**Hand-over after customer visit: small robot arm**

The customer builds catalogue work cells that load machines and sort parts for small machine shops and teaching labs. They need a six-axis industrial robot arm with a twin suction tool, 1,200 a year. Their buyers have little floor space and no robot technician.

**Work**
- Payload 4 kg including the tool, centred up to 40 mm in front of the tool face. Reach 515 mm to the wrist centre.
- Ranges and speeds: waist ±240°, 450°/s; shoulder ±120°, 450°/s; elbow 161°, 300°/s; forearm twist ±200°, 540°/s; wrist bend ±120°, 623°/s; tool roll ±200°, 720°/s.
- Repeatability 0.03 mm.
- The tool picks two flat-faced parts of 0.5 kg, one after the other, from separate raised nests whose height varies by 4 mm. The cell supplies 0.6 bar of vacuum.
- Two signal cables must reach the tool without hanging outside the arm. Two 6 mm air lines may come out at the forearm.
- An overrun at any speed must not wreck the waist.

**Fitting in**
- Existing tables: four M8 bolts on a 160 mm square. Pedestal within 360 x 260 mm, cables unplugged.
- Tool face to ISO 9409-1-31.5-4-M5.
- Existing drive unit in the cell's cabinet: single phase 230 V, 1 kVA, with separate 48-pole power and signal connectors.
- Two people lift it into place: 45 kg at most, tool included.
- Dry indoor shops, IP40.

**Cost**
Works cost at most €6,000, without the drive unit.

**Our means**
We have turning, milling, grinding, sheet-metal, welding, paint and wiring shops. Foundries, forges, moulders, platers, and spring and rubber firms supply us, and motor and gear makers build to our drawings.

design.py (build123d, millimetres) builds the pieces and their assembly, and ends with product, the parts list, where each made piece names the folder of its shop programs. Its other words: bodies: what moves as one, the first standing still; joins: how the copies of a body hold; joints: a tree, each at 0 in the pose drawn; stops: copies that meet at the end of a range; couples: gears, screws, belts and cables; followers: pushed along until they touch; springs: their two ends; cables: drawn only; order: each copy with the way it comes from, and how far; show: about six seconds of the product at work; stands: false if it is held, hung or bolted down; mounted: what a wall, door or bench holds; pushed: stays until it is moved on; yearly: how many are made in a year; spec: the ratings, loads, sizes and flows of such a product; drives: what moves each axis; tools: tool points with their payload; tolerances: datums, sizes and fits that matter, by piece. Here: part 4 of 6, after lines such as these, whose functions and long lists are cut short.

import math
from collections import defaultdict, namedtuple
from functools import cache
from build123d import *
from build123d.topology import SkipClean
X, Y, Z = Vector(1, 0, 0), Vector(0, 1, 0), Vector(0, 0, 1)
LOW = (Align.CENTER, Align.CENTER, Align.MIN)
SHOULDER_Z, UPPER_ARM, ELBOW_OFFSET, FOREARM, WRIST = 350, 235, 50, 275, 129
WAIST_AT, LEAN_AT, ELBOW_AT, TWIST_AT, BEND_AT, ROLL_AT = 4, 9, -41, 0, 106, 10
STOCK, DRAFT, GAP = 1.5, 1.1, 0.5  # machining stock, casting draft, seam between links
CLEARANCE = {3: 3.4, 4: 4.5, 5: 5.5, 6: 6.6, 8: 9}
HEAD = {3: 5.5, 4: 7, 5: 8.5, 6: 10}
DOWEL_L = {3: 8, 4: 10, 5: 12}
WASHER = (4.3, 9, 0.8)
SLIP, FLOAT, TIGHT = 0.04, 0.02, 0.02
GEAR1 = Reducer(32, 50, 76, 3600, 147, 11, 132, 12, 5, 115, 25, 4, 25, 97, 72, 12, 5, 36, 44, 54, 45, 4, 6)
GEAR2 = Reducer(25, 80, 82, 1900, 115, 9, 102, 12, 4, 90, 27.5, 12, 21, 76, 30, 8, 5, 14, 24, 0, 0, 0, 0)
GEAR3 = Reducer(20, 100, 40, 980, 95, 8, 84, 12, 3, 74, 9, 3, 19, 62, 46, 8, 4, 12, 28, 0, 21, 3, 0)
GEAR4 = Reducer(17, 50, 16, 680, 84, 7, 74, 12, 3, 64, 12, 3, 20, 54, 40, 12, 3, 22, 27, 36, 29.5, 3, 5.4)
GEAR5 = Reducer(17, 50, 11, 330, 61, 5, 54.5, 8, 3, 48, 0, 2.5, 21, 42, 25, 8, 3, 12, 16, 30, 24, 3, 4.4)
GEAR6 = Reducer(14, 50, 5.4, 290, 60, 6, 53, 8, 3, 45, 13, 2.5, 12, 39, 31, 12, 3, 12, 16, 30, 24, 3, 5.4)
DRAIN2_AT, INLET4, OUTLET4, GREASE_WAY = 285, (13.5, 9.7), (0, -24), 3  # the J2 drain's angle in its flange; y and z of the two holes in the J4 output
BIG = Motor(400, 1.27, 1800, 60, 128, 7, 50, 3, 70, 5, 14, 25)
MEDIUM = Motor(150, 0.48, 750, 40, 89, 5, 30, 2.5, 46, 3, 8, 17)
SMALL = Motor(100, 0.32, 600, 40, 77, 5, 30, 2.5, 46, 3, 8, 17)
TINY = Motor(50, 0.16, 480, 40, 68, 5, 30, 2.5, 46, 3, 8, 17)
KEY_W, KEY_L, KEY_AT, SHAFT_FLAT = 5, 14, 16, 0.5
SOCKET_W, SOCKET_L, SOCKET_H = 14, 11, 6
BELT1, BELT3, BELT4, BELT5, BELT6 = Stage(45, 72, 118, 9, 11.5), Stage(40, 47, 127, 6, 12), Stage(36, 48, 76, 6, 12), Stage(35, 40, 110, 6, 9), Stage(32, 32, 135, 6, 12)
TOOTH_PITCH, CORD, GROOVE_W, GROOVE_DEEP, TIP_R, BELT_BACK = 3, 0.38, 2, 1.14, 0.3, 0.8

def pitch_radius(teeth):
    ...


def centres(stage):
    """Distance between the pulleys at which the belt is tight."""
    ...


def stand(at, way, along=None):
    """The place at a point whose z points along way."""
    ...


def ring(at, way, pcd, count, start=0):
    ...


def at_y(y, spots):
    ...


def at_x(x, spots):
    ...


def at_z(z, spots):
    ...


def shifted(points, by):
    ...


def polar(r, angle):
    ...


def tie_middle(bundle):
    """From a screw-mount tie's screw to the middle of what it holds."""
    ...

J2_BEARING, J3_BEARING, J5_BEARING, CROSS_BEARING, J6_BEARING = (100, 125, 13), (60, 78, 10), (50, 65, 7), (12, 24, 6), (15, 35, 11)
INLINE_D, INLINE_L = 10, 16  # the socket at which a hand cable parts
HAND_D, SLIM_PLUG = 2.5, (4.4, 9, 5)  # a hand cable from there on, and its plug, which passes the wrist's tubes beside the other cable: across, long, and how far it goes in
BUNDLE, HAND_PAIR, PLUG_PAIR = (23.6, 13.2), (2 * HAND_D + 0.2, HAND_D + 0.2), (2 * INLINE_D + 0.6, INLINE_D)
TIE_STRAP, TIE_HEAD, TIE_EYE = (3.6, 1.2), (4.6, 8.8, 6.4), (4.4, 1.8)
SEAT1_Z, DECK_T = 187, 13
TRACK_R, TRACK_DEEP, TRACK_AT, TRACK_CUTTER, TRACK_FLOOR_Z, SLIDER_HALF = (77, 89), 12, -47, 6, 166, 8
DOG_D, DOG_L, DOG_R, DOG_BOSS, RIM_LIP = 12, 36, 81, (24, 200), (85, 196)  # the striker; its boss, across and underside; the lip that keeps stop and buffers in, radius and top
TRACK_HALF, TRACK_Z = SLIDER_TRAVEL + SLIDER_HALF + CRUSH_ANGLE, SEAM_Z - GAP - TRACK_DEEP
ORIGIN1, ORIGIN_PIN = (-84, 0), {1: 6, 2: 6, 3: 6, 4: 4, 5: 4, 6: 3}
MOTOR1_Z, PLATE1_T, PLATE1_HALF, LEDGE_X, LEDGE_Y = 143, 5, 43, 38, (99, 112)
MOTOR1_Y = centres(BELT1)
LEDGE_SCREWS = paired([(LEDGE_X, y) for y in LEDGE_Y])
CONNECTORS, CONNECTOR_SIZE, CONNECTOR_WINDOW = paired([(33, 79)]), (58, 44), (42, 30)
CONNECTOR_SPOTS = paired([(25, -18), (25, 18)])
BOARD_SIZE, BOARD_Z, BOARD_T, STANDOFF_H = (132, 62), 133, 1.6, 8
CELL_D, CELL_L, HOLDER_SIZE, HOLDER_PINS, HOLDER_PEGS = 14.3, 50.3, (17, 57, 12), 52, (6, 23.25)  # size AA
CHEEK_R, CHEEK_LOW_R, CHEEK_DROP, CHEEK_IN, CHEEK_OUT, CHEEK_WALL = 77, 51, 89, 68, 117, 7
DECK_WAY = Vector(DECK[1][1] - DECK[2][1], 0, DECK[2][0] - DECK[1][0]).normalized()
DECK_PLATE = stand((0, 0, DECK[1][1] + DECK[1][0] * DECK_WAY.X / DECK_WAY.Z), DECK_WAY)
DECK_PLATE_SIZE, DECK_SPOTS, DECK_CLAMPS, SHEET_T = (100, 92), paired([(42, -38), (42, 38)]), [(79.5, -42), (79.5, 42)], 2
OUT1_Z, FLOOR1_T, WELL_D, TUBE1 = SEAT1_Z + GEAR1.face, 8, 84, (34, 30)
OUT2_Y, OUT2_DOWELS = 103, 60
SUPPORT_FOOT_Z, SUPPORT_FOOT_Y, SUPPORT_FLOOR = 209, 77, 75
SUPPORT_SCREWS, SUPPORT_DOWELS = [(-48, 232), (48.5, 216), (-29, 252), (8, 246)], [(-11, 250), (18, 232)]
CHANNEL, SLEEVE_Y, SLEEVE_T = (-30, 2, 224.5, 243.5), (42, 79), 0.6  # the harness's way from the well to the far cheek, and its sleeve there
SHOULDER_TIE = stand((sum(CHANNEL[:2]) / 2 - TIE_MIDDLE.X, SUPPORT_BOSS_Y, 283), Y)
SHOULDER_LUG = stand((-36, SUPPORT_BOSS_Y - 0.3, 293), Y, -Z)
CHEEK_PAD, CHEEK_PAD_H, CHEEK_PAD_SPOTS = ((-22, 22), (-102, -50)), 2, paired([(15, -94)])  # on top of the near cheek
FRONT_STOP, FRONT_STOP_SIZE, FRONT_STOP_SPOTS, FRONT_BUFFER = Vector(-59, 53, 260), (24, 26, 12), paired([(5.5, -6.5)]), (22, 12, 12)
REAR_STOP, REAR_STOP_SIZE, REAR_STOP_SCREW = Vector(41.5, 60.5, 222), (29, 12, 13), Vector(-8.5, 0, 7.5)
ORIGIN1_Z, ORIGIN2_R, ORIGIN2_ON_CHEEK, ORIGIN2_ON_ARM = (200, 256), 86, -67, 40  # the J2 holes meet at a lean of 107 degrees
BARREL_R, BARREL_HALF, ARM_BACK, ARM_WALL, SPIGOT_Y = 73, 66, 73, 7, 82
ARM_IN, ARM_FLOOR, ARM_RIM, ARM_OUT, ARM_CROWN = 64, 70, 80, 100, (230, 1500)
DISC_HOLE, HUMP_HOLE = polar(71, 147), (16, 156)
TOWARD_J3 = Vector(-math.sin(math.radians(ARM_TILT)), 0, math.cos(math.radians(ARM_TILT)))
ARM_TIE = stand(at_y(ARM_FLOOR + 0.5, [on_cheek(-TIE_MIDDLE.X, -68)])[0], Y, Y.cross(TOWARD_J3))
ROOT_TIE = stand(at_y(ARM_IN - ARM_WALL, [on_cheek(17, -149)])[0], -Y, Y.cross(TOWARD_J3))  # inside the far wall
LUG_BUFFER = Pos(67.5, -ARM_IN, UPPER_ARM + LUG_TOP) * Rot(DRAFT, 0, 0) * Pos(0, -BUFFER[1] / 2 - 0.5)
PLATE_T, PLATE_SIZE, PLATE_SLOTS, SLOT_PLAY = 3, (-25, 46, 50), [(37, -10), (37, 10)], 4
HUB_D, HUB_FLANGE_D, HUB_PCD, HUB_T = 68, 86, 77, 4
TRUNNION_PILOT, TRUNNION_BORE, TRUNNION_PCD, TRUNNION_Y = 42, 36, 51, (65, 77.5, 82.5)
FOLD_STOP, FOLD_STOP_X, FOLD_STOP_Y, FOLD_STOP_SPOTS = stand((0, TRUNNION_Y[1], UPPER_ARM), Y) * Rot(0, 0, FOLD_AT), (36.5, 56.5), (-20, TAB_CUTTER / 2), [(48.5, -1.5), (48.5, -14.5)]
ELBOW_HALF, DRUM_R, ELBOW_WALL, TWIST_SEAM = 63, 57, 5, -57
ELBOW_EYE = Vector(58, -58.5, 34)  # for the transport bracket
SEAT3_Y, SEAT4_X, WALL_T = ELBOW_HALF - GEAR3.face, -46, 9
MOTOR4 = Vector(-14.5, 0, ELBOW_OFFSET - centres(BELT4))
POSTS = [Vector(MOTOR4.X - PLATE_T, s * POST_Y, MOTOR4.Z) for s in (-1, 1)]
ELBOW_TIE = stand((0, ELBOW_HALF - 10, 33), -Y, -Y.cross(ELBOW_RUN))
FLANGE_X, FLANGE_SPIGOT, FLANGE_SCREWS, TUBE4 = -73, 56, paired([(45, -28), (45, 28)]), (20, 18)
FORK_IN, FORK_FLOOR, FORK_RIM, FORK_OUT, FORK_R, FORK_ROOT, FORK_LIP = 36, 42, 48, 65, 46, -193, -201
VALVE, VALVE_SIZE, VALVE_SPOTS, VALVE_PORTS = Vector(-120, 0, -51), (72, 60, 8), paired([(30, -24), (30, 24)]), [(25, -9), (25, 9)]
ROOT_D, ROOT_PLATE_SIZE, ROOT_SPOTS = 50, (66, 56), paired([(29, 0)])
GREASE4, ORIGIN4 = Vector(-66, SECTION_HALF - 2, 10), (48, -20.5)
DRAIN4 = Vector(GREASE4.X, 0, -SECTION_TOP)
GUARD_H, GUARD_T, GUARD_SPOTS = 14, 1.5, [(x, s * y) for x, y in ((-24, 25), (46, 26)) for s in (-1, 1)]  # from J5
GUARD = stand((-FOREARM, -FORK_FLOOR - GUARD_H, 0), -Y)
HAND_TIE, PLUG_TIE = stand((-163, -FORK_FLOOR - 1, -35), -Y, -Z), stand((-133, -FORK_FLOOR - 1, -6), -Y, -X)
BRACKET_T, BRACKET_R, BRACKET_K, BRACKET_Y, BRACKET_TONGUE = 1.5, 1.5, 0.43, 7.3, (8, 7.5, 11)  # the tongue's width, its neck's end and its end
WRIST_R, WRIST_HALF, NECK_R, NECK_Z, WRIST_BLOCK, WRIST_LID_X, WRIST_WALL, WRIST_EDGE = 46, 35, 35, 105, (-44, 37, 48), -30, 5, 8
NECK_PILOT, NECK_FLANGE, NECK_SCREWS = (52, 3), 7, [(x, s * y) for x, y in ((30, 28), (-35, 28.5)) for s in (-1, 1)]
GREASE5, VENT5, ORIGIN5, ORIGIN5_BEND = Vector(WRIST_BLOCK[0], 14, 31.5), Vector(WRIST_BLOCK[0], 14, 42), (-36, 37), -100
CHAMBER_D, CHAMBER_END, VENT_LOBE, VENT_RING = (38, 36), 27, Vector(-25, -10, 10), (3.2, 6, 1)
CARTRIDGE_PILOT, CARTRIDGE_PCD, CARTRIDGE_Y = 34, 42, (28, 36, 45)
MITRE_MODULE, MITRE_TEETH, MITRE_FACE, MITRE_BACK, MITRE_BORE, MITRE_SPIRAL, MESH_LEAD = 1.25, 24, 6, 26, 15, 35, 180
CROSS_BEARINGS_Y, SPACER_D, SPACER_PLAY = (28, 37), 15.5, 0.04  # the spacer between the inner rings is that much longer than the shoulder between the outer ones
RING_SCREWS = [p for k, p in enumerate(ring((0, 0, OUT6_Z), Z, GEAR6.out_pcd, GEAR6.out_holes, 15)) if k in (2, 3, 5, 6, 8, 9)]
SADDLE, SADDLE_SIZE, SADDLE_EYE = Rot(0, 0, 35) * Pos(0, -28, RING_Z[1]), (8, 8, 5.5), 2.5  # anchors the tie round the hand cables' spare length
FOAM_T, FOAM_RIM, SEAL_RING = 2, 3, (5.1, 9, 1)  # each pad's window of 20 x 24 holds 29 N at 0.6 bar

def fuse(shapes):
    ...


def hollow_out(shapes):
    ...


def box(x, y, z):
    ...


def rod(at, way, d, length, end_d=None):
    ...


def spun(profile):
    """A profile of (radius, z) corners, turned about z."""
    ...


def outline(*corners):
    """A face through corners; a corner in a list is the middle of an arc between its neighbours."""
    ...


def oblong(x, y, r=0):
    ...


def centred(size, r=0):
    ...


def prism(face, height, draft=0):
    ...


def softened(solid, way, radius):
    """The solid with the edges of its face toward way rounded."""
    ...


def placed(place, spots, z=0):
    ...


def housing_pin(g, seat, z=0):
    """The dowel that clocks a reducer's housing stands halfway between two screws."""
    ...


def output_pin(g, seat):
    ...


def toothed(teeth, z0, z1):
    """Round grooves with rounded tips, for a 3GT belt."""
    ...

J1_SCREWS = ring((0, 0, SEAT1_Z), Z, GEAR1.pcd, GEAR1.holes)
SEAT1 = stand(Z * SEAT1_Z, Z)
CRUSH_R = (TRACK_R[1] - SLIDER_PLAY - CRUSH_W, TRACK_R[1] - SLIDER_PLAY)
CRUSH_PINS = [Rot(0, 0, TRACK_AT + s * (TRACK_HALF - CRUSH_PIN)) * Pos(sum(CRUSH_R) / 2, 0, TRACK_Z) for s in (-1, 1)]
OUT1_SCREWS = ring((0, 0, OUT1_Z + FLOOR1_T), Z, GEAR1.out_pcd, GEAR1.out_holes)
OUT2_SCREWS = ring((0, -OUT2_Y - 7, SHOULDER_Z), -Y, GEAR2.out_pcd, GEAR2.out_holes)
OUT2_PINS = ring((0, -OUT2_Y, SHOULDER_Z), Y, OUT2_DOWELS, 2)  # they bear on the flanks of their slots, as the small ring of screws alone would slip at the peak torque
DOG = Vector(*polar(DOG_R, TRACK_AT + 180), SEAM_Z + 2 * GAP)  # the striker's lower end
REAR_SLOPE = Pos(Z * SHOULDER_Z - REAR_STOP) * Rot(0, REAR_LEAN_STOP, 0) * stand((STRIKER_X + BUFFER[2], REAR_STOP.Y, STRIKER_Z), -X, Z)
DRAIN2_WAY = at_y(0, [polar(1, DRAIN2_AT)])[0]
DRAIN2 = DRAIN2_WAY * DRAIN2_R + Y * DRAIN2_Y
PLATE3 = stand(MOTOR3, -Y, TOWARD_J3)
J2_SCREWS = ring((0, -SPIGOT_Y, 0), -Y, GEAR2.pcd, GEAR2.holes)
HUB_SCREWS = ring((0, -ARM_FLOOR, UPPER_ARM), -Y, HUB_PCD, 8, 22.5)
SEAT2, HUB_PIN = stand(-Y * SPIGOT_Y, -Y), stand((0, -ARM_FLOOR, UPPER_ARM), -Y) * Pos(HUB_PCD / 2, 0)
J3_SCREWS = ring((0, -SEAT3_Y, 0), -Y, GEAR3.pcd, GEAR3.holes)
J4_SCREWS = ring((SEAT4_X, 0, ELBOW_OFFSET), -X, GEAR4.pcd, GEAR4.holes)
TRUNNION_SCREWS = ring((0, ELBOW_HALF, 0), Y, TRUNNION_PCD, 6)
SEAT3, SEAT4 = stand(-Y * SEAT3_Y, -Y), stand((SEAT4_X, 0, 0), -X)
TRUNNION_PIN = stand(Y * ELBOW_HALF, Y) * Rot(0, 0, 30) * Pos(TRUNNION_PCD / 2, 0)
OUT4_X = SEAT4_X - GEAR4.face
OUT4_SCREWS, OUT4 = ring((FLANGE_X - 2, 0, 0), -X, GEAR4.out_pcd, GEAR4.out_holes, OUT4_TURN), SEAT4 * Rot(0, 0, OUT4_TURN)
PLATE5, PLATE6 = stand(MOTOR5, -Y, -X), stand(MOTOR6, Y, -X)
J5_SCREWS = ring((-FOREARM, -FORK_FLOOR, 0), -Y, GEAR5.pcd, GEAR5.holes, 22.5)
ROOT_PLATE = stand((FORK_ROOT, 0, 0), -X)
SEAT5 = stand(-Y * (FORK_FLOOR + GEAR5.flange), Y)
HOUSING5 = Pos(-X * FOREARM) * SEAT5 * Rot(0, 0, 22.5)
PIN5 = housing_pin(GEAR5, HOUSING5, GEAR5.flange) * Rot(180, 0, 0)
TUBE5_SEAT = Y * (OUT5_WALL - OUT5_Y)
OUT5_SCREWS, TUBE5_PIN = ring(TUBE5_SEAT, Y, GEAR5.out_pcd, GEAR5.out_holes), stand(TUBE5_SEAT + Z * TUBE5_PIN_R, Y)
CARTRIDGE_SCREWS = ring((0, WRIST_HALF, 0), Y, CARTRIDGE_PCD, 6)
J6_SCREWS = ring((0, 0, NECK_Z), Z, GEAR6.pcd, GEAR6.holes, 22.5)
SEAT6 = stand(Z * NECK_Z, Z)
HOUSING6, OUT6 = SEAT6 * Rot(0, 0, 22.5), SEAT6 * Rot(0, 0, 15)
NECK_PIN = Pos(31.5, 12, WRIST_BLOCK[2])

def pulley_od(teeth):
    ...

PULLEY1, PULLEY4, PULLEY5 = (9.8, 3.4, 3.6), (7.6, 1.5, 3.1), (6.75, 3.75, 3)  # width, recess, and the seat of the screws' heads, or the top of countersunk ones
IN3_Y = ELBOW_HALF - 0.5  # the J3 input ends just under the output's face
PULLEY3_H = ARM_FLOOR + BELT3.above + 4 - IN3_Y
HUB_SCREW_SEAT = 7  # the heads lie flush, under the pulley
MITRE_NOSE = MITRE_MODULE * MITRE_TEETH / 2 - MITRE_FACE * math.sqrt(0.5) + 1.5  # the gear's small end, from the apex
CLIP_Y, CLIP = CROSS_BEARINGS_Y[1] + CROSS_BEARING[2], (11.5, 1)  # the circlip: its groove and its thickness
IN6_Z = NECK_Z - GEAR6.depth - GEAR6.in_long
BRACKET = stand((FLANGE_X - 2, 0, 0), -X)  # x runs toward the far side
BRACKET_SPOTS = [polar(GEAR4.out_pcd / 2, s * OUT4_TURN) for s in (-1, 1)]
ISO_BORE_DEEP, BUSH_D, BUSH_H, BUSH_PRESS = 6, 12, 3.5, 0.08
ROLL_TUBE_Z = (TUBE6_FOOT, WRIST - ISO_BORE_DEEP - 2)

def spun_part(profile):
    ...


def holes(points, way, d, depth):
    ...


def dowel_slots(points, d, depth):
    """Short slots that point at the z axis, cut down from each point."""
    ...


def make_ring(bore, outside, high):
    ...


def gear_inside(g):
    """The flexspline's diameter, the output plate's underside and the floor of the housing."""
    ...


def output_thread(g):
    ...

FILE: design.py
def make_reducer_output(g):
    """The bearing's inner ring with the flexspline."""
    cup, plate, floor = gear_inside(g)
    middle = [(0, plate), (0, g.face)] if g is GEAR2 else [(g.shaft + 0.6, plate), (g.shaft + 0.6, g.face)]
    with BuildPart() as output:
        add(spun_part([*middle, (g.out_d - 0.6, g.face), (g.out_d, g.face - 0.3), (g.out_d, plate), (cup, plate), (cup, floor + 0.5), (cup - 1.6, floor + 0.5), (cup - 1.6, plate)]))
        holes(ring(Z * g.face, Z, g.out_pcd, g.out_holes), Z, g.out_screw, output_thread(g))
        if g is GEAR2:
            holes([Z * g.face], Z, 6, g.face - plate)
            dowel_slots(ring(Z * g.face, Z, OUT2_DOWELS, 2), 6 + SLIP / 2, 9)
        else:
            dowel_slots([output_pin(g, Location()).position], g.out_screw + SLIP / 2, DOWEL_L[g.out_screw] / 2 + 0.5)
        if g is GEAR4:
            holes([(OUT4.inverse() * Pos(p)).position for p in at_x(OUT4_X, [INLET4, OUTLET4])], Z, GREASE_WAY, g.face - plate)
    return output.part


def make_reducer_input(g):
    """The hollow shaft with the wave generator."""
    cup, plate, floor = gear_inside(g)
    low, top, high = -g.depth - g.in_long, plate - 1 if g is GEAR2 else g.face - 0.5, min(floor + 1 + g.size / 3, plate - 1.5)
    end = [(g.bore, low), (g.in_d, low), (g.in_d, -g.depth - 0.4), (g.shaft, -g.depth - 0.4)] if g.in_d else [(g.bore, low + 4 * (g is GEAR2)), (g.shaft, low + 4 * (g is GEAR2))]
    with BuildPart() as shaft:
        add(spun_part([*end, (g.shaft, floor + 1), (cup - 2, floor + 1), (cup - 2, high), (g.shaft, high), (g.shaft, top), (g.bore, top)]))
        if g.in_d:
            holes(ring(Z * low, -Z, g.in_pcd, 6), -Z, g.in_screw, g.in_long - 0.4)
        if g is GEAR3:
            holes(ring(Z * top, Z, g.in_pcd, 6), Z, g.in_screw, 7)
        if g is GEAR2:
            add(Pos(0, 0, floor - 7) * make_ring(g.shaft - 1, g.shaft + 8, 5))
            hollow_out(box((0, BIG.shaft / 2 + 2.3), (-KEY_W / 2, KEY_W / 2), (low, top)))
    return shaft.part


def motor_lengths(m):
    """Where the stator and the brake end, behind the motor's face."""
    return -round(0.56 * m.length), -round(0.8 * m.length)


def motor_sockets(m):
    """Where the power lead and the encoder lead leave their plugs."""
    stator, brake = motor_lengths(m)
    return [Vector(m.frame / 2 + SOCKET_H / 2 - 1, -SOCKET_W / 2, z - SOCKET_L / 2 - 2) for z in (stator, brake)]


@cache
def make_motor_stator(m):
    back, corners = motor_lengths(m)[0], ring((0, 0, 0), Z, m.pcd, 4, 45)
    with BuildPart() as stator:
        with BuildSketch():
            RectangleRounded(m.frame, m.frame, 0.09 * m.frame)
        extrude(amount=back)
        Cylinder(m.pilot / 2, m.pilot_h, align=LOW)
        holes(corners, Z, CLEARANCE[m.screw], m.flange)
        corner = m.pcd / 2 * math.sqrt(0.5) - HEAD[m.screw] / 2 - 0.5
        hollow_out([Pos(0, 0, back) * Rot(0, 0, 90 * k) * prism(oblong((corner, m.frame), (corner, m.frame), HEAD[m.screw] / 2), -back - m.flange) for k in range(4)])
        hollow_out([rod(Z * back, Z, m.shaft + 0.2, m.length), rod(Z * (back + 5), Z, m.frame / 2 + 0.8, -back - 14)])
    return stator.part


@cache
def make_motor_rotor(m):
    back, brake = motor_lengths(m)
    with BuildPart() as rotor:
        add(spun_part([(0, brake - 6), (m.shaft, brake - 6), (m.shaft, back + 5.3), (m.frame / 2, back + 5.3), (m.frame / 2, -9.3), (m.shaft, -9.3), (m.shaft, m.shaft_l - 0.5), (m.shaft - 1, m.shaft_l), (0, m.shaft_l)]))
        if m is BIG:
            hollow_out(stand((m.shaft / 2 - 3, 0, KEY_AT), X, Z) * prism(centred((KEY_L, KEY_W), KEY_W / 2 - 0.01), 4))
        else:
            hollow_out(box((m.shaft / 2 - SHAFT_FLAT, m.shaft), (-5, 5), (m.pilot_h + 1, m.shaft_l)))
    return rotor.part


def motor_can(m, z0, z1, socket, bore_from):
    with BuildPart() as can:
        add(softened(rod(Z * z0, Z, m.frame - 2, z1 - z0), -Z, 1))
        add(Pos(socket.X - 1, 0, socket.Z) * Solid.make_box(SOCKET_H + 2, SOCKET_W, SOCKET_L).moved(Pos(-SOCKET_H / 2 - 1, -SOCKET_W / 2, -SOCKET_L / 2)))
        hollow_out(rod(Z * bore_from, Z, m.shaft + 0.6, m.length))
    return can.part


@cache
def make_motor_brake(m):
    stator, brake = motor_lengths(m)
    return motor_can(m, brake, stator, motor_sockets(m)[0], brake)


@cache
def make_motor_encoder(m):
    brake = motor_lengths(m)[1]
    return motor_can(m, -m.length, brake, motor_sockets(m)[1], brake - 7)


def make_key():
    with BuildPart() as key:
        extrude(centred((KEY_L, KEY_W), KEY_W / 2 - 0.01), amount=KEY_W, dir=Z)
    return key.part


def motor_pulley_sizes(stage):
    """From the motor's face: the toothed width's two ends, the hub's two ends and its diameter, and the set screw's height."""
    low, high = stage.above - stage.width / 2 - 0.5, stage.above + stage.width / 2 + 0.5
    if stage is BELT1:
        return low, high, (high + 0.8, BIG.shaft_l), 28, 20.5
    if stage is BELT5:
        return low, high, (high + 0.8, high + 5.2), 18, high + 2.9
    return low, high, (3.3, low - 0.8), 18, 5.6


@cache
def make_motor_pulley(stage):
    z0, z1, hub, hub_d, screw_z = motor_pulley_sizes(stage)
    od, bore = pulley_od(stage.motor), BIG.shaft if stage is BELT1 else SMALL.shaft
    with BuildPart() as pulley:
        add(rod(Z * z0, Z, od, z1 - z0))
        toothed(stage.motor, z0, z1)
        fuse([rod(Z * (z0 - 0.8), Z, od + 4, 0.8), rod(Z * z1, Z, od + 4, 0.8), rod(Z * hub[0], Z, hub_d, hub[1] - hub[0])])
        hollow_out([rod((0, 0, 0), Z, bore, 30), rod(Z * screw_z, X, 3, hub_d)])
        if stage is BELT1:
            hollow_out(box((0, bore / 2 + 2.3), (-KEY_W / 2, KEY_W / 2), (0, 30)))
    return pulley.part


def belt_geometry(stage):
    r1, r2, apart = pitch_radius(stage.motor), pitch_radius(stage.driven), centres(stage)
    lean = math.asin((r1 - r2) / apart)
    return r1, r2, apart, lean, apart * math.cos(lean)


def belt_phases(stage):
    """The angles at which the two pulleys' grooves take the belt's teeth."""
    r1, r2, apart, lean, run = belt_geometry(stage)
    return math.degrees(math.pi / 2 - lean + TOOTH_PITCH / 2 / r1), math.degrees(math.pi / 2 - lean - (TOOTH_PITCH / 2 - run) % TOOTH_PITCH / r2)


def make_belt(stage):
    """Round the motor's pulley at the origin and the driven one on +x."""
    r1, r2, apart, lean, run = belt_geometry(stage)
    wrap = r2 * (math.pi - 2 * lean)

    def point(s, h):
        if s < run:
            return (r1 + h) * math.sin(lean) + s * math.cos(lean), (r1 + h) * math.cos(lean) - s * math.sin(lean)
        if s < run + wrap:
            t = math.pi / 2 - lean - (s - run) / r2
            return apart + (r2 + h) * math.cos(t), (r2 + h) * math.sin(t)
        if s < 2 * run + wrap:
            s -= run + wrap
            return apart + (r2 + h) * math.sin(lean) - s * math.cos(lean), -(r2 + h) * math.cos(lean) - s * math.sin(lean)
        t = lean - math.pi / 2 - (s - 2 * run - wrap) / r1
        return (r1 + h) * math.cos(t), (r1 + h) * math.sin(t)

    tooth = [(-0.95, 0), (-0.4, 1), (0.4, 1), (0.95, 0)]
    inside = [point((k + 0.5) * TOOTH_PITCH + u, -CORD - deep) for k in range(stage.belt) for u, deep in tooth]
    a, b = point(0, BELT_BACK), point(run, BELT_BACK)
    back = outline(a, b, [apart + r2 + BELT_BACK, 0], (b[0], -b[1]), (a[0], -a[1]), [-r1 - BELT_BACK, 0])
    with BuildPart() as belt:
        extrude(Face(back.outer_wire(), [Wire.make_polygon(inside)]), amount=stage.width / 2, both=True)
    return belt.part


@cache
def make_mitre_gear(hand):
    """Spiral mitre gear, right-handed (1) or left-handed (-1), with its apex at the origin and its hub toward +z."""
    m, c = MITRE_MODULE, math.sqrt(0.5)
    r = m * MITRE_TEETH / 2
    small, half = 1 - MITRE_FACE * c / r, math.pi * m / 4 - 0.06
    flank = [(-1.3 * m, half + 0.27 * m), (-0.5 * m, half + 0.15 * m), (0, half), (0.5 * m, half - 0.21 * m), (m, half - 0.46 * m)]
    large = [Vector(r + h * c, s * w, r - h * c) for s in (1, -1) for h, w in flank[::s]]
    turn = lambda k: hand * math.degrees(math.tan(math.radians(MITRE_SPIRAL)) * math.log(2 * k / (1 + small)) / c)
    tooth = Solid.make_loft([Rot(0, 0, turn(k)) * Wire.make_polygon([p * k for p in large]) for k in (small, (1 + small) / 2, 1)])
    root = (r - 1.2 * m * c, r + 1.2 * m * c)
    with BuildPart() as gear:
        add(spun([(MITRE_BORE / 2, MITRE_NOSE), (root[0] * small - 0.6, MITRE_NOSE), (root[0] * small, root[1] * small), root, (root[0] - 1, root[1] + 1), (12, root[1] + 1), (12, MITRE_BACK - 0.5),
                  (MITRE_BORE / 2 + 2, MITRE_BACK - 0.5), (MITRE_BORE / 2 + 2, MITRE_BACK), (MITRE_BORE / 2, MITRE_BACK)]))
        fuse([Rot(0, 0, 360 * k / MITRE_TEETH) * tooth for k in range(MITRE_TEETH)])
        hollow_out(rod(Z * (MITRE_BACK - 4), X, 4, 14))
    return gear.part


def fitting(profile, flats, z0, z1, bore=0):
    """A turned fitting with a hexagon; it bears on z = 0, its thread toward -z."""
    with BuildPart() as part:
        add(spun_part([(bore, profile[0][1]), *profile, (bore, profile[-1][1])]))
        with BuildSketch(Plane.XY.offset(z0)):
            RegularPolygon(flats / 2, 6, major_radius=False)
            if bore:
                Circle(bore / 2, mode=Mode.SUBTRACT)
        extrude(amount=z1 - z0)
    return part.part


def make_air_coupling():
    return fitting([(10, -17), (10, -8), (12, -8), (12, 13), (10, 13), (10, 15), (12, 15), (12, 16)], 14, 0, 4, 6.1)


def make_hose_coupling():
    """Takes the 6 mm hose inside the forearm, and a 4 mm hose outside."""
    with BuildPart() as coupling:
        add(fitting([(10, -17), (10, -8), (12, -8), (12, 0), (9, 0), (9, 8), (7, 8), (7, 9), (9, 9), (9, 10)], 14, 0, 3, 4.1))
        holes([Z * -17], -Z, 6.1, 14)
    return coupling.part


@cache
def make_gland():
    return fitting([(8, -6), (8, 0), (10, 0), (10, 10), (8, 12)], 11, 0, 8, 4.6)


def make_grommet():
    return spun_part([(9, -5), (11.5, -5), (12.5, -4), (12.5, 0), (15, 0), (15, 1.5), (10, 1.5), (9, 1)])


def make_pin_hole_plug():
    """Closes the J5 origin hole until its pin is needed; the head bears on z = 0."""
    d = ORIGIN_PIN[5] + BUSH_PRESS
    return spun_part([(0, -5), (d - 0.6, -5), (d, -4.7), (d, 0), (7, 0), (7, 1), (6, 1.5), (0, 1.5)])


@cache
def make_mount_tie(bundle):
    """Drawn closed round what it holds, which runs along y; its eye lies on z = 0."""
    (wide, thick), (hole, eye), middle, corner = TIE_STRAP, TIE_EYE, tie_middle(bundle), bundle[1] / 2 - 0.05 if bundle[1] <= INLINE_D else 4
    with BuildPart() as tie:
        with BuildSketch(Plane.XZ):
            with Locations((middle.X, middle.Z)):
                RectangleRounded(bundle[0] + 2 * thick, bundle[1] + 2 * thick, corner + thick)
                RectangleRounded(*bundle, corner, mode=Mode.SUBTRACT)
        extrude(amount=wide / 2, both=True)
        with Locations((-hole - TIE_HEAD[0] / 2, 0)):
            Box(*TIE_HEAD, align=LOW)
        with BuildSketch():
            Circle(hole)
            Rectangle(hole + 1, 1.4 * hole, align=(Align.MAX, Align.CENTER))
            Circle(hole / 2, mode=Mode.SUBTRACT)
        extrude(amount=eye)
    return tie.part


def make_tie_saddle():
    """Its eye lies about the origin, and the strap passes through it along y."""
    long, wide, _ = SADDLE_SIZE
    with BuildPart() as saddle:
        with BuildSketch():
            Circle(wide / 2)
            Rectangle(long, wide, align=(Align.MIN, Align.CENTER))
            Circle(CLEARANCE[3] / 2, mode=Mode.SUBTRACT)
        extrude(amount=SADDLE_EYE)
        with Locations((long, 0)):
            Box(*SADDLE_SIZE, align=LOW)
        with Locations((long, 0, SADDLE_EYE)):
            Box(TIE_STRAP[0] + 0.4, wide, TIE_STRAP[1] + 0.1, align=LOW, mode=Mode.SUBTRACT)
    return saddle.part


def make_coil_tie():
    """Drawn closed through the saddle and round the coils; in the saddle's frame."""
    (wide, thick), floor = TIE_STRAP, SADDLE_EYE + TIE_STRAP[1] + 0.1
    loop = outline((-4.8, floor), (6.8, floor), (6.8, 28.5), (-0.5, 28.5), (-4.8, 9))
    loop = loop.fillet_2d(0.7, loop.vertices())
    with BuildPart() as tie:
        with BuildSketch(Plane.YZ.offset(SADDLE_SIZE[0])):
            add(loop)
            offset(amount=thick)
            add(loop, mode=Mode.SUBTRACT)
        extrude(amount=wide / 2, both=True)
        with Locations((SADDLE_SIZE[0], -7, 9)):
            Box(TIE_HEAD[2], TIE_STRAP[0], TIE_HEAD[0])
    return tie.part


def make_bracket_tie():
    """Drawn closed round the harness and the bracket's tongue, which run along z."""
    (wide, thick), near, far, half = TIE_STRAP, -6.3, BRACKET_Y + BRACKET_T, BUNDLE[1] / 2
    with BuildPart() as tie:
        with BuildSketch():
            add(oblong((near - thick, far + thick), (-half - thick, half + thick), 2.5 + thick))
            add(oblong((far + 0.5, far + 5), (-2, 2.5)))
            add(oblong((near, far), (-half, half), 2.5), mode=Mode.SUBTRACT)
        extrude(amount=wide)
    return tie.part


def make_harness_sleeve():
    with BuildPart() as sleeve:
        with BuildSketch():
            RectangleRounded(BUNDLE[0] + 2 * SLEEVE_T, BUNDLE[1] + 2 * SLEEVE_T, 4 + SLEEVE_T)
            RectangleRounded(*BUNDLE, 4, mode=Mode.SUBTRACT)
        extrude(amount=SLEEVE_Y[1] - SLEEVE_Y[0])
    return sleeve.part


def make_hand_socket():
    """Its mouth lies on z = 0; the cable comes in at the far end."""
    d, _, deep = SLIM_PLUG
    with BuildPart() as socket:
        add(spun_part([(0, deep + 0.2), (d, deep + 0.2), (d, 0), (INLINE_D, 0), (INLINE_D, INLINE_L - 5), (5, INLINE_L), (0, INLINE_L)]))
        add(box((d / 2 - 0.4, d), (-d / 2, d / 2), (0, deep + 1)))  # key
    return socket.part


def make_hand_plug():
    d, long, deep = SLIM_PLUG
    with BuildPart() as plug:
        add(spun_part([(0, -deep), (d - 0.6, -deep), (d, 0.3 - deep), (d, long - deep - 1), (d - 1, long - deep), (0, long - deep)]))
        hollow_out(box((d / 2 - 0.4, d), (-d, d), (-deep, 0)))  # flat for the key
    return plug.part


LUG_RING, LUG_T, LUG_NECK, LUG_BARREL, LUG_SLEEVE = 8.5, 0.8, 7.8, (4, 4.8), (4.9, 10.5)


def make_earth_lug():
    """The ring lies on z = 0, and the wire leaves toward +x."""
    with BuildPart() as lug:
        with BuildSketch():
            Circle(LUG_RING / 2)
            Rectangle(LUG_NECK - 0.2, 0.85 * LUG_BARREL[0], align=(Align.MIN, Align.CENTER))
            Circle(WASHER[0] / 2, mode=Mode.SUBTRACT)
        extrude(amount=LUG_T)
        with BuildSketch(Plane.YZ.offset(LUG_NECK - LUG_T)):
            with Locations((0, LUG_BARREL[0] / 2)):
                Circle(LUG_BARREL[0] / 2)
                Circle(LUG_BARREL[0] / 2 - LUG_T, mode=Mode.SUBTRACT)
        extrude(amount=LUG_BARREL[1])
    return lug.part


def make_earth_lug_sleeve():
    with BuildPart() as sleeve:
        with BuildSketch(Plane.YZ.offset(LUG_NECK)):
            with Locations((0, LUG_BARREL[0] / 2)):
                Circle(LUG_SLEEVE[0] / 2)
                Circle(LUG_BARREL[0] / 2 + 0.03, mode=Mode.SUBTRACT)
        extrude(amount=LUG_SLEEVE[1])
    return sleeve.part


@cache
def make_standoff(high):
    with BuildPart() as standoff:
        add(fitting([(3, -6), (3, high)], 5.5, 0, high))
        holes([Z * high], Z, 3, 6)
    return standoff.part

@cache
def make_grease_nipple():
    return fitting([(6, -5), (6, 3), (4.5, 4), (4.5, 6.5), (6.5, 8.5), (6.5, 10), (4.5, 11.5)], 7, 0, 3, 2)


def make_nipple_cap():
    with BuildPart() as cap:
        add(spun_part([(5.8, 6.5), (10, 6.5), (10, 13), (9, 14), (0, 14), (0, 11.6), (6.5, 11.6), (6.5, 8.4), (5.8, 7.6)]))
        add(box((3.5, 8), (-1.5, 1.5), (11.8, 13.2)))
    return cap.part


@cache
def make_hose_elbow():
    """M5 elbow for a 4 mm hose, which leaves toward +x."""
    with BuildPart() as elbow:
        add(fitting([(5, -4), (5, 3), (7, 3), (7, 10)], 7, 0, 3))
        add(rod(Z * 6.5, X, 6.5, 10))
        hollow_out([rod(Z * -4, Z, 2.5, 11.5), rod(Z * 6.5, X, 4.1, 10)])
    return elbow.part


@cache
def make_air_elbow():
    """Plug-in elbow for a 6 mm hose; its stem points to -z."""
    with BuildPart() as elbow:
        add(spun_part([(0, -12), (6.1, -12), (6.1, 0), (11, 0), (11, 17), (9, 19), (0, 19)]))
        add(rod(Z * 12, X, 10.5, 18))
        hollow_out([rod(Z * -12, Z, 4, 25), rod(Z * 12, X, 6.1, 18)])
    return elbow.part


@cache
def make_receptacle(power):
    """The power inlet has pins and the signal inlet sockets; each has a coding rib of its own, so neither hood enters the other."""
    with BuildPart() as socket:
        with BuildSketch():
            RectangleRounded(*CONNECTOR_SIZE, 2)
            with Locations(*CONNECTOR_SPOTS):
                Circle(CLEARANCE[3] / 2, mode=Mode.SUBTRACT)
        extrude(amount=2)
        add(Pos(0, 0, 2) * prism(centred((CONNECTOR_WINDOW[0] + 1, CONNECTOR_SIZE[1] - 2), 1.5), 18))
        add(Pos(0, 0, -12) * prism(centred((CONNECTOR_WINDOW[0] - 1, CONNECTOR_WINDOW[1] - 1), 4), 12))
        add([rod((s * CONNECTOR_WINDOW[0] / 2, v, z), X * s, 3.5, 3.5) for s in (-1, 1) for v, z in ((0, 8), (12, 16))])  # pins for the hood's latch
        hollow_out(Pos(0, 0, 6) * prism(centred((CONNECTOR_WINDOW[0] - 2, CONNECTOR_SIZE[1] - 5), 1), 15))
        wide, high = CONNECTOR_WINDOW[0] / 2 - 1, (CONNECTOR_SIZE[1] - 5) / 2
        add(Rot(0, 0, 180 * power) * box((wide - 10, wide - 7), (high - 2, high), (6, 19)))
        poles = [(4 * (k % 8 - 3.5), 5 * (k // 8 - 2.5), 6) for k in range(48)]
        if power:
            fuse([rod(p, Z, 1.6, 9) for p in poles])
        else:
            fuse(Pos(0, 0, 6) * prism(centred((2 * wide - 6, 2 * high - 7), 1), 11) - [rod(p, Z, 1.7, 11) for p in poles])
    return socket.part


@cache
def make_plug():
    """A wire-to-wire plug; its lead comes in at z = 0."""
    with BuildPart() as plug:
        Box(17, 11, 22, align=LOW)
        add(box((-3, 3), (5.5, 7.5), (6, 20)))
        hollow_out(box((-7.3, 7.3), (-4.3, 4.3), (12, 22)))
    return plug.part


@cache
def make_cell_holder():
    wide, long, high = HOLDER_SIZE
    with BuildPart() as holder:
        Box(wide, long, high, align=LOW)
        add([rod((s * HOLDER_PEGS[0], s * HOLDER_PEGS[1], 0), -Z, 2.4, BOARD_T) for s in (-1, 1)])
        hollow_out(rod((0, -CELL_L / 2, 1.2 + CELL_D / 2), Y, CELL_D, CELL_L))
    return holder.part


@cache
def make_cell():
    return spun_part([(0, 0), (CELL_D, 0), (CELL_D, CELL_L - 1.2), (5, CELL_L - 1.2), (5, CELL_L), (0, CELL_L)])


# ---------------------------------------------------------------- where each copy goes, in the order of assembly
# Screws in pulleys, gears and reducers, and the plungers' stop screws, go in with threadlocker, which is not listed as a join
PLACES, BODIES, JOINS = defaultdict(list), defaultdict(list), []


class Link:
    """A body that moves as one, with the frame that its pieces are drawn in."""

    def __init__(self, name, frame):
        self.name, self.frame = name, frame

    def point(self, *at):
        return list((self.frame * Pos(Vector(*at))).position)

    def way(self, *way):
        return list((self.frame * Pos(Vector(*way).normalized())).position - self.frame.position)

    def put(self, piece, *places):
        first = len(PLACES[piece]) + 1
        PLACES[piece] += [self.frame * place for place in places or [Location()]]
        copies = [f"{piece}-{k}" for k in range(first, len(PLACES[piece]) + 1)]
        BODIES[self.name] += copies
        return copies

    def step(self, copies, way, travel):
        return {"put": copies, "from": self.way(way), "travel": travel}

    def fit(self, piece, way, travel, *places):
        return self.step(self.put(piece, *places), way, travel)

    def stick(self, piece, points, way, travel):
        """Copies that go in along their own axis."""
        return self.fit(piece, way, travel, *[stand(p, way) for p in points])

    def screws(self, points, way, m, length, washers=False):
        under = [self.stick(f"Washer M{m}", points, way, 5)] if washers else []
        return [*under, self.stick(f"Screw M{m}x{length}", shifted(points, way * WASHER[2] * washers), way, length + 3)]

    def tie_screw(self, place):
        return self.screws(placed(place, [(0, 0)], TIE_EYE[1]), z_of(place), 4, 8)

    def tie(self, place, piece="Harness tie", travel=25):
        return [self.fit(piece, z_of(place), travel, place), *self.tie_screw(place)]

    def joined(self, piece, place, to, how, travel=10):
        return self.step(pressed(self.put(piece, place), to, how), z_of(place), travel)

    def dowel(self, d, place, into):
        return self.joined(f"Dowel {d}x{DOWEL_L[d]}", place * Pos(0, 0, -DOWEL_L[d] / 2), into, "press", DOWEL_L[d])

    def earth_lug(self, place):
        way = z_of(place)
        return [self.step(self.put("Earth lug", place) + self.put("Earth lug sleeve", place), way, 10), *self.screws([place.position + way * LUG_T], way, 4, 8, True)]

    def group(self, name, steps, way, travel):
        """Built on the bench, then brought in."""
        return [{"group": name, "steps": steps}, self.step([f"@{name}"], way, travel)]

    def hinge(self, name, parent, at, axis, limits=None):
        joint = {"name": name, "type": "hinge", "on": parent.name, "moves": self.name, "at": self.point(at), "axis": self.way(axis)}
        return dict(joint, range=limits) if limits else joint


def z_of(place):
    return Plane(place).z_dir


def pressed(copies, into, how="press"):
    JOINS.extend([copy, into, how] for copy in copies)
    return copies


def driven(motor, stage, height, flipped=False):
    """A place on the driven pulley's axis, turned so that the pulley's grooves take the belt."""
    return motor * Pos(centres(stage), 0, height) * Rot(0, 0, belt_phases(stage)[1]) * Rot(180 * flipped, 0, 0)


base = Link("base", Location())
shoulder = Link("shoulder", Rot(0, 0, WAIST_AT))
arm = Link("upper arm", shoulder.frame * Pos(0, 0, SHOULDER_Z) * Rot(0, LEAN_AT, 0))
elbow = Link("elbow", arm.frame * Pos(0, 0, UPPER_ARM) * Rot(0, ELBOW_AT, 0))
forearm = Link("forearm", elbow.frame * Pos(0, 0, ELBOW_OFFSET) * Rot(TWIST_AT, 0, 0))
wrist = Link("wrist", forearm.frame * Pos(-FOREARM, 0, 0) * Rot(0, BEND_AT - 90, 0))
hand = Link("hand", wrist.frame * Rot(0, 0, ROLL_AT))
LINK_OF = {1: base, 2: arm, 3: arm, 4: elbow, 5: forearm, 6: forearm}  # what carries each motor
rotors = {n: Link(f"J{n} rotor", link.frame) for n, link in LINK_OF.items()}
inputs = {n: Link(f"J{n} input", link.frame) for n, link in ((1, base), (3, arm), (4, elbow), (5, forearm), (6, wrist))}
cross = Link("J6 cross shaft", forearm.frame)
slider = Link("waist stop", Pos(0, 0, TRACK_Z) * Rot(0, 0, TRACK_AT))

# Motor faces: z is the shaft, x points to the driven pulley
FACES = {1: stand((0, MOTOR1_Y, MOTOR1_Z), Z, -Y), 2: stand((0, GEAR2.depth - SPIGOT_Y, 0), -Y, -X), 3: PLATE3, 4: stand(MOTOR4, -X, Z), 5: PLATE5, 6: PLATE6}
MOTORS = {1: BIG, 2: BIG, 3: MEDIUM, 4: SMALL, 5: SMALL, 6: TINY}
STATORS = {n: FACES[n] * Rot(0, 0, turn) for n, turn in zip(FACES, (90, 0, 180, 0, -90, 90))}
STAGES = {1: BELT1, 3: BELT3, 4: BELT4, 5: BELT5, 6: BELT6}
GEARS = {1: GEAR1, 2: GEAR2, 3: GEAR3, 4: GEAR4, 5: GEAR5, 6: GEAR6}
DRIVEN_BY = {}


def reducer(n, housing, output, shaft):
    """Each of the three is a link and the place on it."""
    return [link.put(f"J{n} reducer {part}", place)[0] for part, (link, place) in zip(("housing", "output", "input"), (housing, output, shaft))]


def motor(n, link, spin=0):
    name = f"Motor {MOTORS[n].watts} W"
    copies = [link.put(f"{name} {part}", STATORS[n])[0] for part in ("stator", "brake", "encoder")] + rotors[n].put(f"{name} rotor", FACES[n] * Rot(0, 0, spin))
    DRIVEN_BY[n] = [copies[0], copies[-1]]
    return copies


def motor_screws(n, link, length):
    m, way = MOTORS[n], -z_of(FACES[n])
    return link.screws([(FACES[n] * Pos(p)).position for p in ring(-Z * m.flange, Z, m.pcd, 4, 45)], way, m.screw, length)


def key_on(rotor, place):
    seat = place * stand((BIG.shaft / 2 - 3, 0, KEY_AT), X, Z)
    return rotor.fit("Key", z_of(seat), 10, seat)


def pulley_on(link, piece, stage, place):
    """A bought pulley, and its set screw on the shaft's flat or key."""
    tip, length = (BIG.shaft / 2 + 2, 5) if stage is BELT1 else (SMALL.shaft / 2 - SHAFT_FLAT, 5)
    screw = place * stand((tip + length, 0, motor_pulley_sizes(stage)[-1]), X)
    return [link.fit(piece, z_of(place), 30, place), link.fit("Set screw M3x5", z_of(screw), 10, screw)]


def motor_unit(n, link, plate, turn=0):
    """A motor on its slotted plate, with its pulley."""
    spin = belt_phases(STAGES[n])[0]
    shaft = FACES[n] * Rot(0, 0, spin)
    return [{"put": motor(n, link, spin)}, link.fit(plate, z_of(shaft), 30, FACES[n] * Rot(0, 0, turn)), *motor_screws(n, link, 12 if n == 1 else 8),
            *([key_on(rotors[n], shaft)] if n == 1 else []), *pulley_on(rotors[n], f"J{n} motor pulley", STAGES[n], shaft)]


def belt_on(n, link):  # endless: it is slipped over the pulleys with the motor slid in, and tightened by drawing the motor back with a spring balance
    return {"put": link.put(f"J{n} belt", FACES[n] * Pos(0, 0, STAGES[n].above)), "in_place": "opened"}


def pulley_screws(link, place, gear, height, length):
    return link.screws([(place * Pos(p)).position for p in ring(Z * height, Z, gear.in_pcd, 6)], z_of(place), gear.in_screw, length)


def bearing(name, inner, outer, shaft):
    """Its inner and its outer ring, each a link and the place on it; the inner one is pressed on, the outer one floats."""
    return pressed(inner[0].put(f"{name} inner ring", inner[1]), shaft) + outer[0].put(f"{name} outer ring", outer[1])


def liner(link, piece, at, way, into, travel):
    return link.step(pressed(link.put(piece, stand(at, way)), into, "snap"), way, travel)


def waist_steps():
    pulley = driven(FACES[1], BELT1, SEAT1_Z - GEAR1.depth - GEAR1.in_long - MOTOR1_Z, True)
    unit = reducer(1, (base, SEAT1), (shoulder, SEAT1), (inputs[1], driven(FACES[1], BELT1, SEAT1_Z - MOTOR1_Z)))
    front, rear = Pos(FRONT_STOP), Pos(REAR_STOP)
    buffers = []
    for pin, turn in zip(CRUSH_PINS, (Pos(0, 0, TRACK_DEEP) * Rot(180, 0, 0), Location())):
        dowel = base.dowel(3, pin, "Base-1")
        buffers += [dowel, base.step(pressed(base.put("Waist buffer", pin * Pos(-sum(CRUSH_R) / 2, 0) * turn), dowel["put"][0]), Z, 20)]
    bench = [{"put": shoulder.put("Shoulder")}, shoulder.dowel(GEAR1.out_screw, output_pin(GEAR1, SEAT1), "Shoulder-1"),
             shoulder.step(pressed(shoulder.put("Waist striker", Pos(DOG)), "Shoulder-1"), -Z, DOG_L + 5)]
    return [{"put": base.put("Base")}, base.dowel(GEAR1.screw, housing_pin(GEAR1, SEAT1), "Base-1"),
            *base.group("J1 reducer", [{"put": unit}, inputs[1].fit("Waist pulley", -Z, 20, pulley), *pulley_screws(inputs[1], pulley, GEAR1, PULLEY1[2], 8)], Z, 60),
            *base.screws(shifted(J1_SCREWS, Z * GEAR1.flange), Z, 5, 20),
            *base.group("J1 motor", motor_unit(1, base, "Waist motor plate", 180), Y, 90),
            belt_on(1, base), *base.screws(at_z(MOTOR1_Z + PLATE1_T, LEDGE_SCREWS), Z, 4, 16, True), slider.fit("Waist stop", Z, 25), *buffers,
            *shoulder.group("shoulder", bench, Z, 40), *shoulder.screws(OUT1_SCREWS, Z, 5, 16),
            liner(shoulder, "Waist cable tube", Z * (OUT1_Z + FLOOR1_T), Z, "Shoulder-1", 130),
            shoulder.fit("Deck plate", DECK_WAY, 10, DECK_PLATE), shoulder.stick("Button screw M4x8", placed(DECK_PLATE, DECK_SPOTS, SHEET_T), DECK_WAY, 11),
            shoulder.fit("Front stop", Z, 20, front), *shoulder.screws(placed(front, FRONT_STOP_SPOTS, FRONT_STOP_SIZE[2] - 4.5), Z, 4, 14),
            shoulder.joined("Front buffer", front * Pos(0, FRONT_BUFFER[1] / 2, FRONT_STOP_SIZE[2]), "Front stop-1", "glue"),
            shoulder.fit("Rear stop", Z, 25, rear), *shoulder.screws([REAR_STOP + REAR_STOP_SCREW], Z, 5, 16), shoulder.joined("Stop buffer", rear * REAR_SLOPE, "Rear stop-1", "glue"),
            shoulder.stick("Set screw M8x8", at_z(ORIGIN1_Z[1], [ORIGIN1]), Z, 15),
            shoulder.stick("Set screw M4x5", placed(DECK_PLATE, DECK_CLAMPS, -0.5), DECK_WAY, 8),  # these plug the threads for users' clamps
            shoulder.stick("Set screw M4x5", at_z(SHOULDER_Z + CHEEK_R, CHEEK_PAD_SPOTS), Z, 8)]


def shoulder_steps():
    axis = Z * SHOULDER_Z
    unit = reducer(2, (arm, SEAT2), (shoulder, Pos(axis) * SEAT2), (rotors[2], stand(-Y * SPIGOT_Y, -Y, -X)))
    race = stand(Y * (SPIGOT_Y - J2_BEARING[2]), Y)
    bench = [{"put": arm.put("Upper arm")}, arm.dowel(GEAR2.screw, housing_pin(GEAR2, SEAT2), "Upper arm-1"), arm.step(unit, -Y, 45), *arm.screws(shifted(J2_SCREWS, -Y * GEAR2.flange), -Y, 4, 16),
             arm.stick("Sealing ring", [DRAIN2], DRAIN2_WAY, 5), *arm.screws([DRAIN2 + DRAIN2_WAY * SEAL_RING[2]], DRAIN2_WAY, 5, 8),
             arm.step(bearing("Shoulder bearing", (arm, race), (shoulder, Pos(axis) * race), "Upper arm-1"), Y, 25),
             liner(arm, "Shoulder cable tube", Y * SPIGOT_Y, Y, "Upper arm-1", 35), *arm.tie(ROOT_TIE), arm.joined("Stop buffer", LUG_BUFFER, "Upper arm-1", "glue"),
             arm.stick("Set screw M4x5", at_y(ARM_FLOOR + 1, [HUMP_HOLE]), Y, 8)]
    nipple = stand(axis - Y * OUT2_Y, -Y)
    pins = pressed(shoulder.put("Dowel 6x16", *[stand(p - Y * 8, Y) for p in OUT2_PINS]), "Shoulder-1")
    return [shoulder.step(pins, Y, 20), {"group": "upper arm", "steps": bench}, {"put": ["@upper arm"], "path": [[v * 37 for v in shoulder.way(Y)], [0, 0, 170]]},
            *shoulder.screws(OUT2_SCREWS, -Y, 5, 16), shoulder.fit("Grease nipple", -Y, 25, nipple),
            shoulder.step(pressed(shoulder.put("Nipple cap", nipple * Rot(0, 0, -50)), "Grease nipple-1", "snap"), -Y, 15),
            shoulder.step(pressed(shoulder.put("Dowel 6x16", *[stand(p, Y) for p in at_y(CHEEK_IN - 9.5, SUPPORT_DOWELS)]), "Shoulder-1"), Y, 20),
            shoulder.fit("Support cheek", Y, 45), *shoulder.screws(at_y(SUPPORT_FOOT_Y, SUPPORT_SCREWS), Y, 6, 20),
            *arm.group("J2 motor", [{"put": motor(2, arm)}, key_on(rotors[2], FACES[2])], Y, 190), *motor_screws(2, arm, 16)]


def elbow_steps():
    seat4, axis = Pos(Z * ELBOW_OFFSET) * SEAT4, Z * UPPER_ARM
    pulley3, pulley4 = driven(FACES[3], BELT3, IN3_Y - ARM_FLOOR), driven(FACES[4], BELT4, MOTOR4.X - SEAT4_X - GEAR4.depth - GEAR4.in_long, True)
    unit3 = reducer(3, (elbow, SEAT3), (arm, Pos(axis) * SEAT3), (inputs[3], driven(FACES[3], BELT3, SEAT3_Y - ARM_FLOOR)))
    unit4 = reducer(4, (elbow, seat4), (forearm, OUT4), (inputs[4], driven(FACES[4], BELT4, MOTOR4.X - SEAT4_X)))
    twist = [{"put": unit4}, inputs[4].fit("Twist pulley", X, 15, pulley4), *pulley_screws(inputs[4], pulley4, GEAR4, PULLEY4[2], 8)]
    bench = [{"put": elbow.put("Elbow")}, elbow.stick("Set screw M5x6", [ELBOW_EYE + Y * 0.5], -Y, 9), *elbow.tie(ELBOW_TIE), elbow.dowel(GEAR3.screw, housing_pin(GEAR3, SEAT3), "Elbow-1"), elbow.dowel(GEAR4.screw, housing_pin(GEAR4, seat4), "Elbow-1"),
             elbow.step(unit3, -Y, 55), *elbow.screws(shifted(J3_SCREWS, -Y * GEAR3.flange), -Y, 3, 16),
             *elbow.group("J4 reducer", twist, -X, 45), *elbow.screws(shifted(J4_SCREWS, -X * GEAR4.flange), -X, 3, 12),
             *elbow.group("J4 motor", motor_unit(4, elbow, "Twist motor plate"), X, 110), belt_on(4, elbow), *elbow.screws(shifted(POSTS, X * PLATE_T), X, 4, 10, True)]
    race = stand(Y * TRUNNION_Y[0], Y)
    pivot = [{"put": elbow.put("Trunnion", stand(Y * ELBOW_HALF, Y))}, elbow.step(bearing("Elbow bearing", (elbow, race), (arm, Pos(axis) * race), "Trunnion-1"), -Y, 25)]
    hub = [{"put": arm.put("Elbow hub", stand(axis - Y * ELBOW_HALF, -Y))}, arm.dowel(GEAR3.out_screw, output_pin(GEAR3, Pos(axis) * SEAT3), "Elbow hub-1"), arm.dowel(4, HUB_PIN, "Elbow hub-1")]
    return [*arm.group("elbow", bench, TOWARD_J3, 150),
            *arm.group("elbow hub", hub, -Y, 30), *arm.screws(ring(axis - Y * (ELBOW_HALF + HUB_SCREW_SEAT), -Y, GEAR3.out_pcd, GEAR3.out_holes), -Y, 4, 16),
            *arm.screws(shifted(HUB_SCREWS, -Y * HUB_T), -Y, 4, 10), elbow.dowel(4, TRUNNION_PIN, "Elbow-1"),
            *elbow.group("trunnion", pivot, Y, 35), *elbow.screws(shifted(TRUNNION_SCREWS, Y * (TRUNNION_Y[2] - 4.5 - ELBOW_HALF)), Y, 4, 25),
            arm.fit("Elbow stop", Y, 15, FOLD_STOP), *arm.screws(placed(FOLD_STOP, FOLD_STOP_SPOTS, TRUNNION_Y[2] - TRUNNION_Y[1]), Y, 5, 12),
            inputs[3].fit("Elbow pulley", -Y, 35, pulley3), *pulley_screws(inputs[3], pulley3, GEAR3, PULLEY3_H - 3.3, 25),
            *arm.group("J3 motor", motor_unit(3, arm, "Motor plate"), -Y, 115), belt_on(3, arm), *arm.screws(placed(PLATE3, PLATE_SLOTS, PLATE_T), -Y, 4, 10, True)]


VALVE_SEAT = stand(VALVE, -Z)


def forearm_steps():
    bench = [{"put": forearm.put("Forearm")}, forearm.step(pressed(forearm.put("Dowel 5x16", stand((FLANGE_X - 8.5, 50, 0), X)), "Forearm-1"), X, 15),
             forearm.fit("Forearm flange", X, 25), *forearm.screws(at_x(FLANGE_X + 9, FLANGE_SCREWS), X, 5, 16), forearm.stick("Grease plug", [GREASE4], Y, 15), forearm.stick("Grease plug", [DRAIN4], -Z, 15),
             forearm.dowel(GEAR4.out_screw, output_pin(GEAR4, OUT4), "Forearm flange-1"), liner(forearm, "Twist cable tube", (FLANGE_X - 0.5, 0, 0), -X, "Forearm flange-1", 190),
             forearm.fit("Valve cover", -Z, 15, VALVE_SEAT), *forearm.screws(placed(VALVE_SEAT, VALVE_SPOTS, VALVE_SIZE[2] - 3.5), -Z, 3, 10),
             forearm.stick("Hose coupling", placed(VALVE_SEAT, VALVE_PORTS, VALVE_SIZE[2]), -Z, 20), forearm.dowel(GEAR5.screw, PIN5, "Forearm-1")]
    strap = BRACKET * Pos(0, 0, BRACKET_TONGUE[1] - TIE_STRAP[0] - 0.3)
    return [*forearm.group("forearm", bench, -X, 70), {"put": forearm.put("Harness bracket", BRACKET), "path": [[v * 45 for v in forearm.way(-X)], [v * 8 for v in forearm.way(-Y)], [v * 70 for v in forearm.way(Z)]]},
            *forearm.screws(OUT4_SCREWS[1:-1] + placed(BRACKET, BRACKET_SPOTS, BRACKET_T), -X, 3, 16),
            {"put": pressed(forearm.put("Bracket tie", strap), "Harness bracket-1", "tie"), "in_place": "tied"},
            forearm.fit("Root plate", -X, 10, ROOT_PLATE), *forearm.screws(placed(ROOT_PLATE, ROOT_SPOTS, SHEET_T), -X, 3, 6)]


def wrist_steps():
    axis = -X * FOREARM
    pulley5 = driven(FACES[5], BELT5, GEAR5.flange + GEAR5.in_long)
    unit5 = reducer(5, (forearm, HOUSING5), (wrist, SEAT5), (inputs[5], driven(FACES[5], BELT5, GEAR5.flange, True)))
    across = driven(FACES[6], BELT6, -FORK_FLOOR)
    tooth = Plane(wrist.frame.inverse() * forearm.frame * across).x_dir
    along = Rot(0, 0, 90 + 180 / MITRE_TEETH - math.degrees(math.atan2(tooth.X, tooth.Z)))  # the second gear's gaps take the first one's teeth
    unit6 = reducer(6, (wrist, HOUSING6), (hand, OUT6), (inputs[6], along * SEAT6))

    def gear_on(link, piece, place):
        screw = place * stand((MITRE_BORE / 2 - SHAFT_FLAT + 5, 0, MITRE_BACK - 4), X)
        return [link.fit(piece, -z_of(place), 25, place), link.fit("Set screw M4x5", z_of(screw), 10, screw)]

    def cross_bearing(y):
        return bearing("Cross shaft bearing", (cross, across * Pos(0, 0, y)), (wrist, stand(Y * y, Y)), "Cross shaft-1")

    race = stand(Y * CARTRIDGE_Y[1], Y)
    shaft = [{"put": cross.put("Cross shaft", across)}, wrist.step(cross_bearing(CROSS_BEARINGS_Y[0]), Y, 35), cross.fit("Bearing spacer", Y, 30, across * Pos(0, 0, CROSS_BEARINGS_Y[0] + CROSS_BEARING[2]))]
    cartridge = [{"put": wrist.put("Bevel cartridge", stand((0, 0, 0), Y))},
                 wrist.step(bearing("Wrist bearing", (wrist, race), (forearm, Pos(axis) * race), "Bevel cartridge-1"), -Y, 20),
                 *wrist.group("cross shaft", shaft, -Y, 40), wrist.step(cross_bearing(CROSS_BEARINGS_Y[1]), Y, 25),  # by its inner ring, with the shaft's nose on the press table
                 {"put": pressed(cross.put("Circlip", across * Pos(0, 0, CLIP_Y)), "Cross shaft-1", "snap"), "in_place": "opened"},
                 cross.fit("Shim ring", -Y, 20, across * Pos(0, 0, MITRE_BACK)), *gear_on(cross, "Mitre gear", across),
                 *pulley_on(cross, "J6 motor pulley", BELT6, across * Pos(0, 0, FORK_FLOOR))]
    race = stand(Z * MITRE_BACK, Z)
    roll = [{"put": unit6}, inputs[6].fit("Roll shaft", -Z, 15, along), *pulley_screws(inputs[6], along * stand(Z * IN6_Z, -Z), GEAR6, 4, 8),
            wrist.step(bearing("Roll shaft bearing", (inputs[6], race), (wrist, race), "Roll shaft-1"), -Z, 30), *gear_on(inputs[6], "Left-hand mitre gear", along)]
    housing = [{"put": wrist.put("Wrist housing")}, wrist.stick("Set screw M6x6", at_y(GAP - WRIST_HALF, [ORIGIN5]), -Y, 10),
               wrist.dowel(GEAR5.out_screw, output_pin(GEAR5, SEAT5), "Wrist housing-1"), wrist.dowel(3, NECK_PIN, "Wrist housing-1"), wrist.dowel(3, TUBE5_PIN, "Wrist housing-1"),
               wrist.fit("Wrist neck", Z, 15), *wrist.screws(at_z(WRIST_BLOCK[2] + NECK_FLANGE - 1, NECK_SCREWS), Z, 4, 12), wrist.dowel(GEAR6.screw, housing_pin(GEAR6, HOUSING6), "Wrist neck-1")]
    tube = [{"put": pressed(wrist.put("Bend cable tube", stand(TUBE5_SEAT, Y)), "Wrist housing-1")}, wrist.joined("Roll tube bush", Location(), "Bend cable tube-1", "press", 15)]
    flange = [{"put": hand.put("Tool flange")}, hand.dowel(GEAR6.out_screw, output_pin(GEAR6, OUT6), "Tool flange-1"), hand.joined("Flange bush", Pos(0, 0, ROLL_TUBE_Z[1]), "Tool flange-1", "press"),
              hand.step(pressed(hand.put("Roll cable tube"), "Tool flange-1", "glue"), -Z, 20)]
    return [*wrist.group("wrist", housing, Vector(-1, 0, 0.3), 110),
            forearm.step(unit5, -Y, 40), *forearm.screws(shifted(J5_SCREWS, -Y * GEAR5.flange), -Y, 3, 10), *wrist.screws(OUT5_SCREWS, Y, 3, 12),
            *wrist.group("bend tube", tube, Y, 115),
            *wrist.group("J6 reducer", roll, Z, 105), *wrist.screws(shifted(J6_SCREWS, Z * GEAR6.flange), Z, 3, 12),
            {"group": "bevel cartridge", "steps": cartridge}, dict(wrist.step(["@bevel cartridge"], Y, 50), lead=MESH_LEAD, at=wrist.point(0, 0, 0)),  # it turns as the spiral teeth enter
            *wrist.screws(shifted(CARTRIDGE_SCREWS, Y * (CARTRIDGE_Y[2] - 3.2 - WRIST_HALF)), Y, 3, 12),
            *hand.group("tool flange", flange, Z, 125), *hand.screws(shifted(RING_SCREWS, Z * 7.5), Z, 3, 12),
            inputs[5].fit("Bend pulley", -Y, 15, pulley5), inputs[5].stick("Countersunk screw M3x6", placed(pulley5, [polar(GEAR5.in_pcd / 2, 60 * k) for k in range(6)], PULLEY5[2]), -Y, 9),
            *forearm.group("J5 motor", motor_unit(5, forearm, "Motor plate"), -Y, 100), belt_on(5, forearm), *forearm.screws(placed(PLATE5, PLATE_SLOTS, PLATE_T), -Y, 4, 10, True),
            *forearm.group("J6 motor", motor_unit(6, forearm, "Motor plate"), Y, 90), belt_on(6, forearm), *forearm.screws(placed(PLATE6, PLATE_SLOTS, PLATE_T), Y, 4, 10, True),
            forearm.stick("Guard standoff", placed(GUARD, GUARD_SPOTS, -GUARD_H), -Y, 10), forearm.fit("Cable guard", -Y, 10, GUARD), forearm.stick("Button screw M3x6", placed(GUARD, GUARD_SPOTS, GUARD_T), -Y, 9),
            wrist.stick("Grease plug", [GREASE5], -X, 15), wrist.stick("Vent sealing ring", [VENT5 + X * 2], -X, 5), wrist.stick("Button screw M3x6", [VENT5 + X * (2 - VENT_RING[2])], -X, 10)]


HAND_PLUGS = [PLUG_TIE * Pos(tie_middle(PLUG_PAIR) + Vector(s * (PLUG_PAIR[0] - INLINE_D) / 2, 0)) * stand((0, 0, 0), -Y) for s in (-1, 1)]  # z points up

def harness_steps():
    sleeve = stand((sum(CHANNEL[:2]) / 2, SLEEVE_Y[0], sum(CHANNEL[2:]) / 2), Y)
    plugs = [{"put": forearm.put("Plug tie", PLUG_TIE)}, forearm.fit("Hand socket", Z, 20, *HAND_PLUGS),
             forearm.fit("Hand plug", -Z, 20, *[place * Rot(180, 0, 0) for place in HAND_PLUGS])]
    JOINS.extend(["Plug tie-1", socket, "tie"] for socket in plugs[1]["put"])
    return [{"put": shoulder.put("Harness sleeve", sleeve), "in_place": "wound"}, *shoulder.tie(SHOULDER_TIE), *shoulder.earth_lug(SHOULDER_LUG), *arm.tie(ARM_TIE),
            *forearm.group("hand plugs", plugs, -Y, 25), *forearm.tie_screw(PLUG_TIE), *forearm.tie(HAND_TIE, "Hand cable tie")]
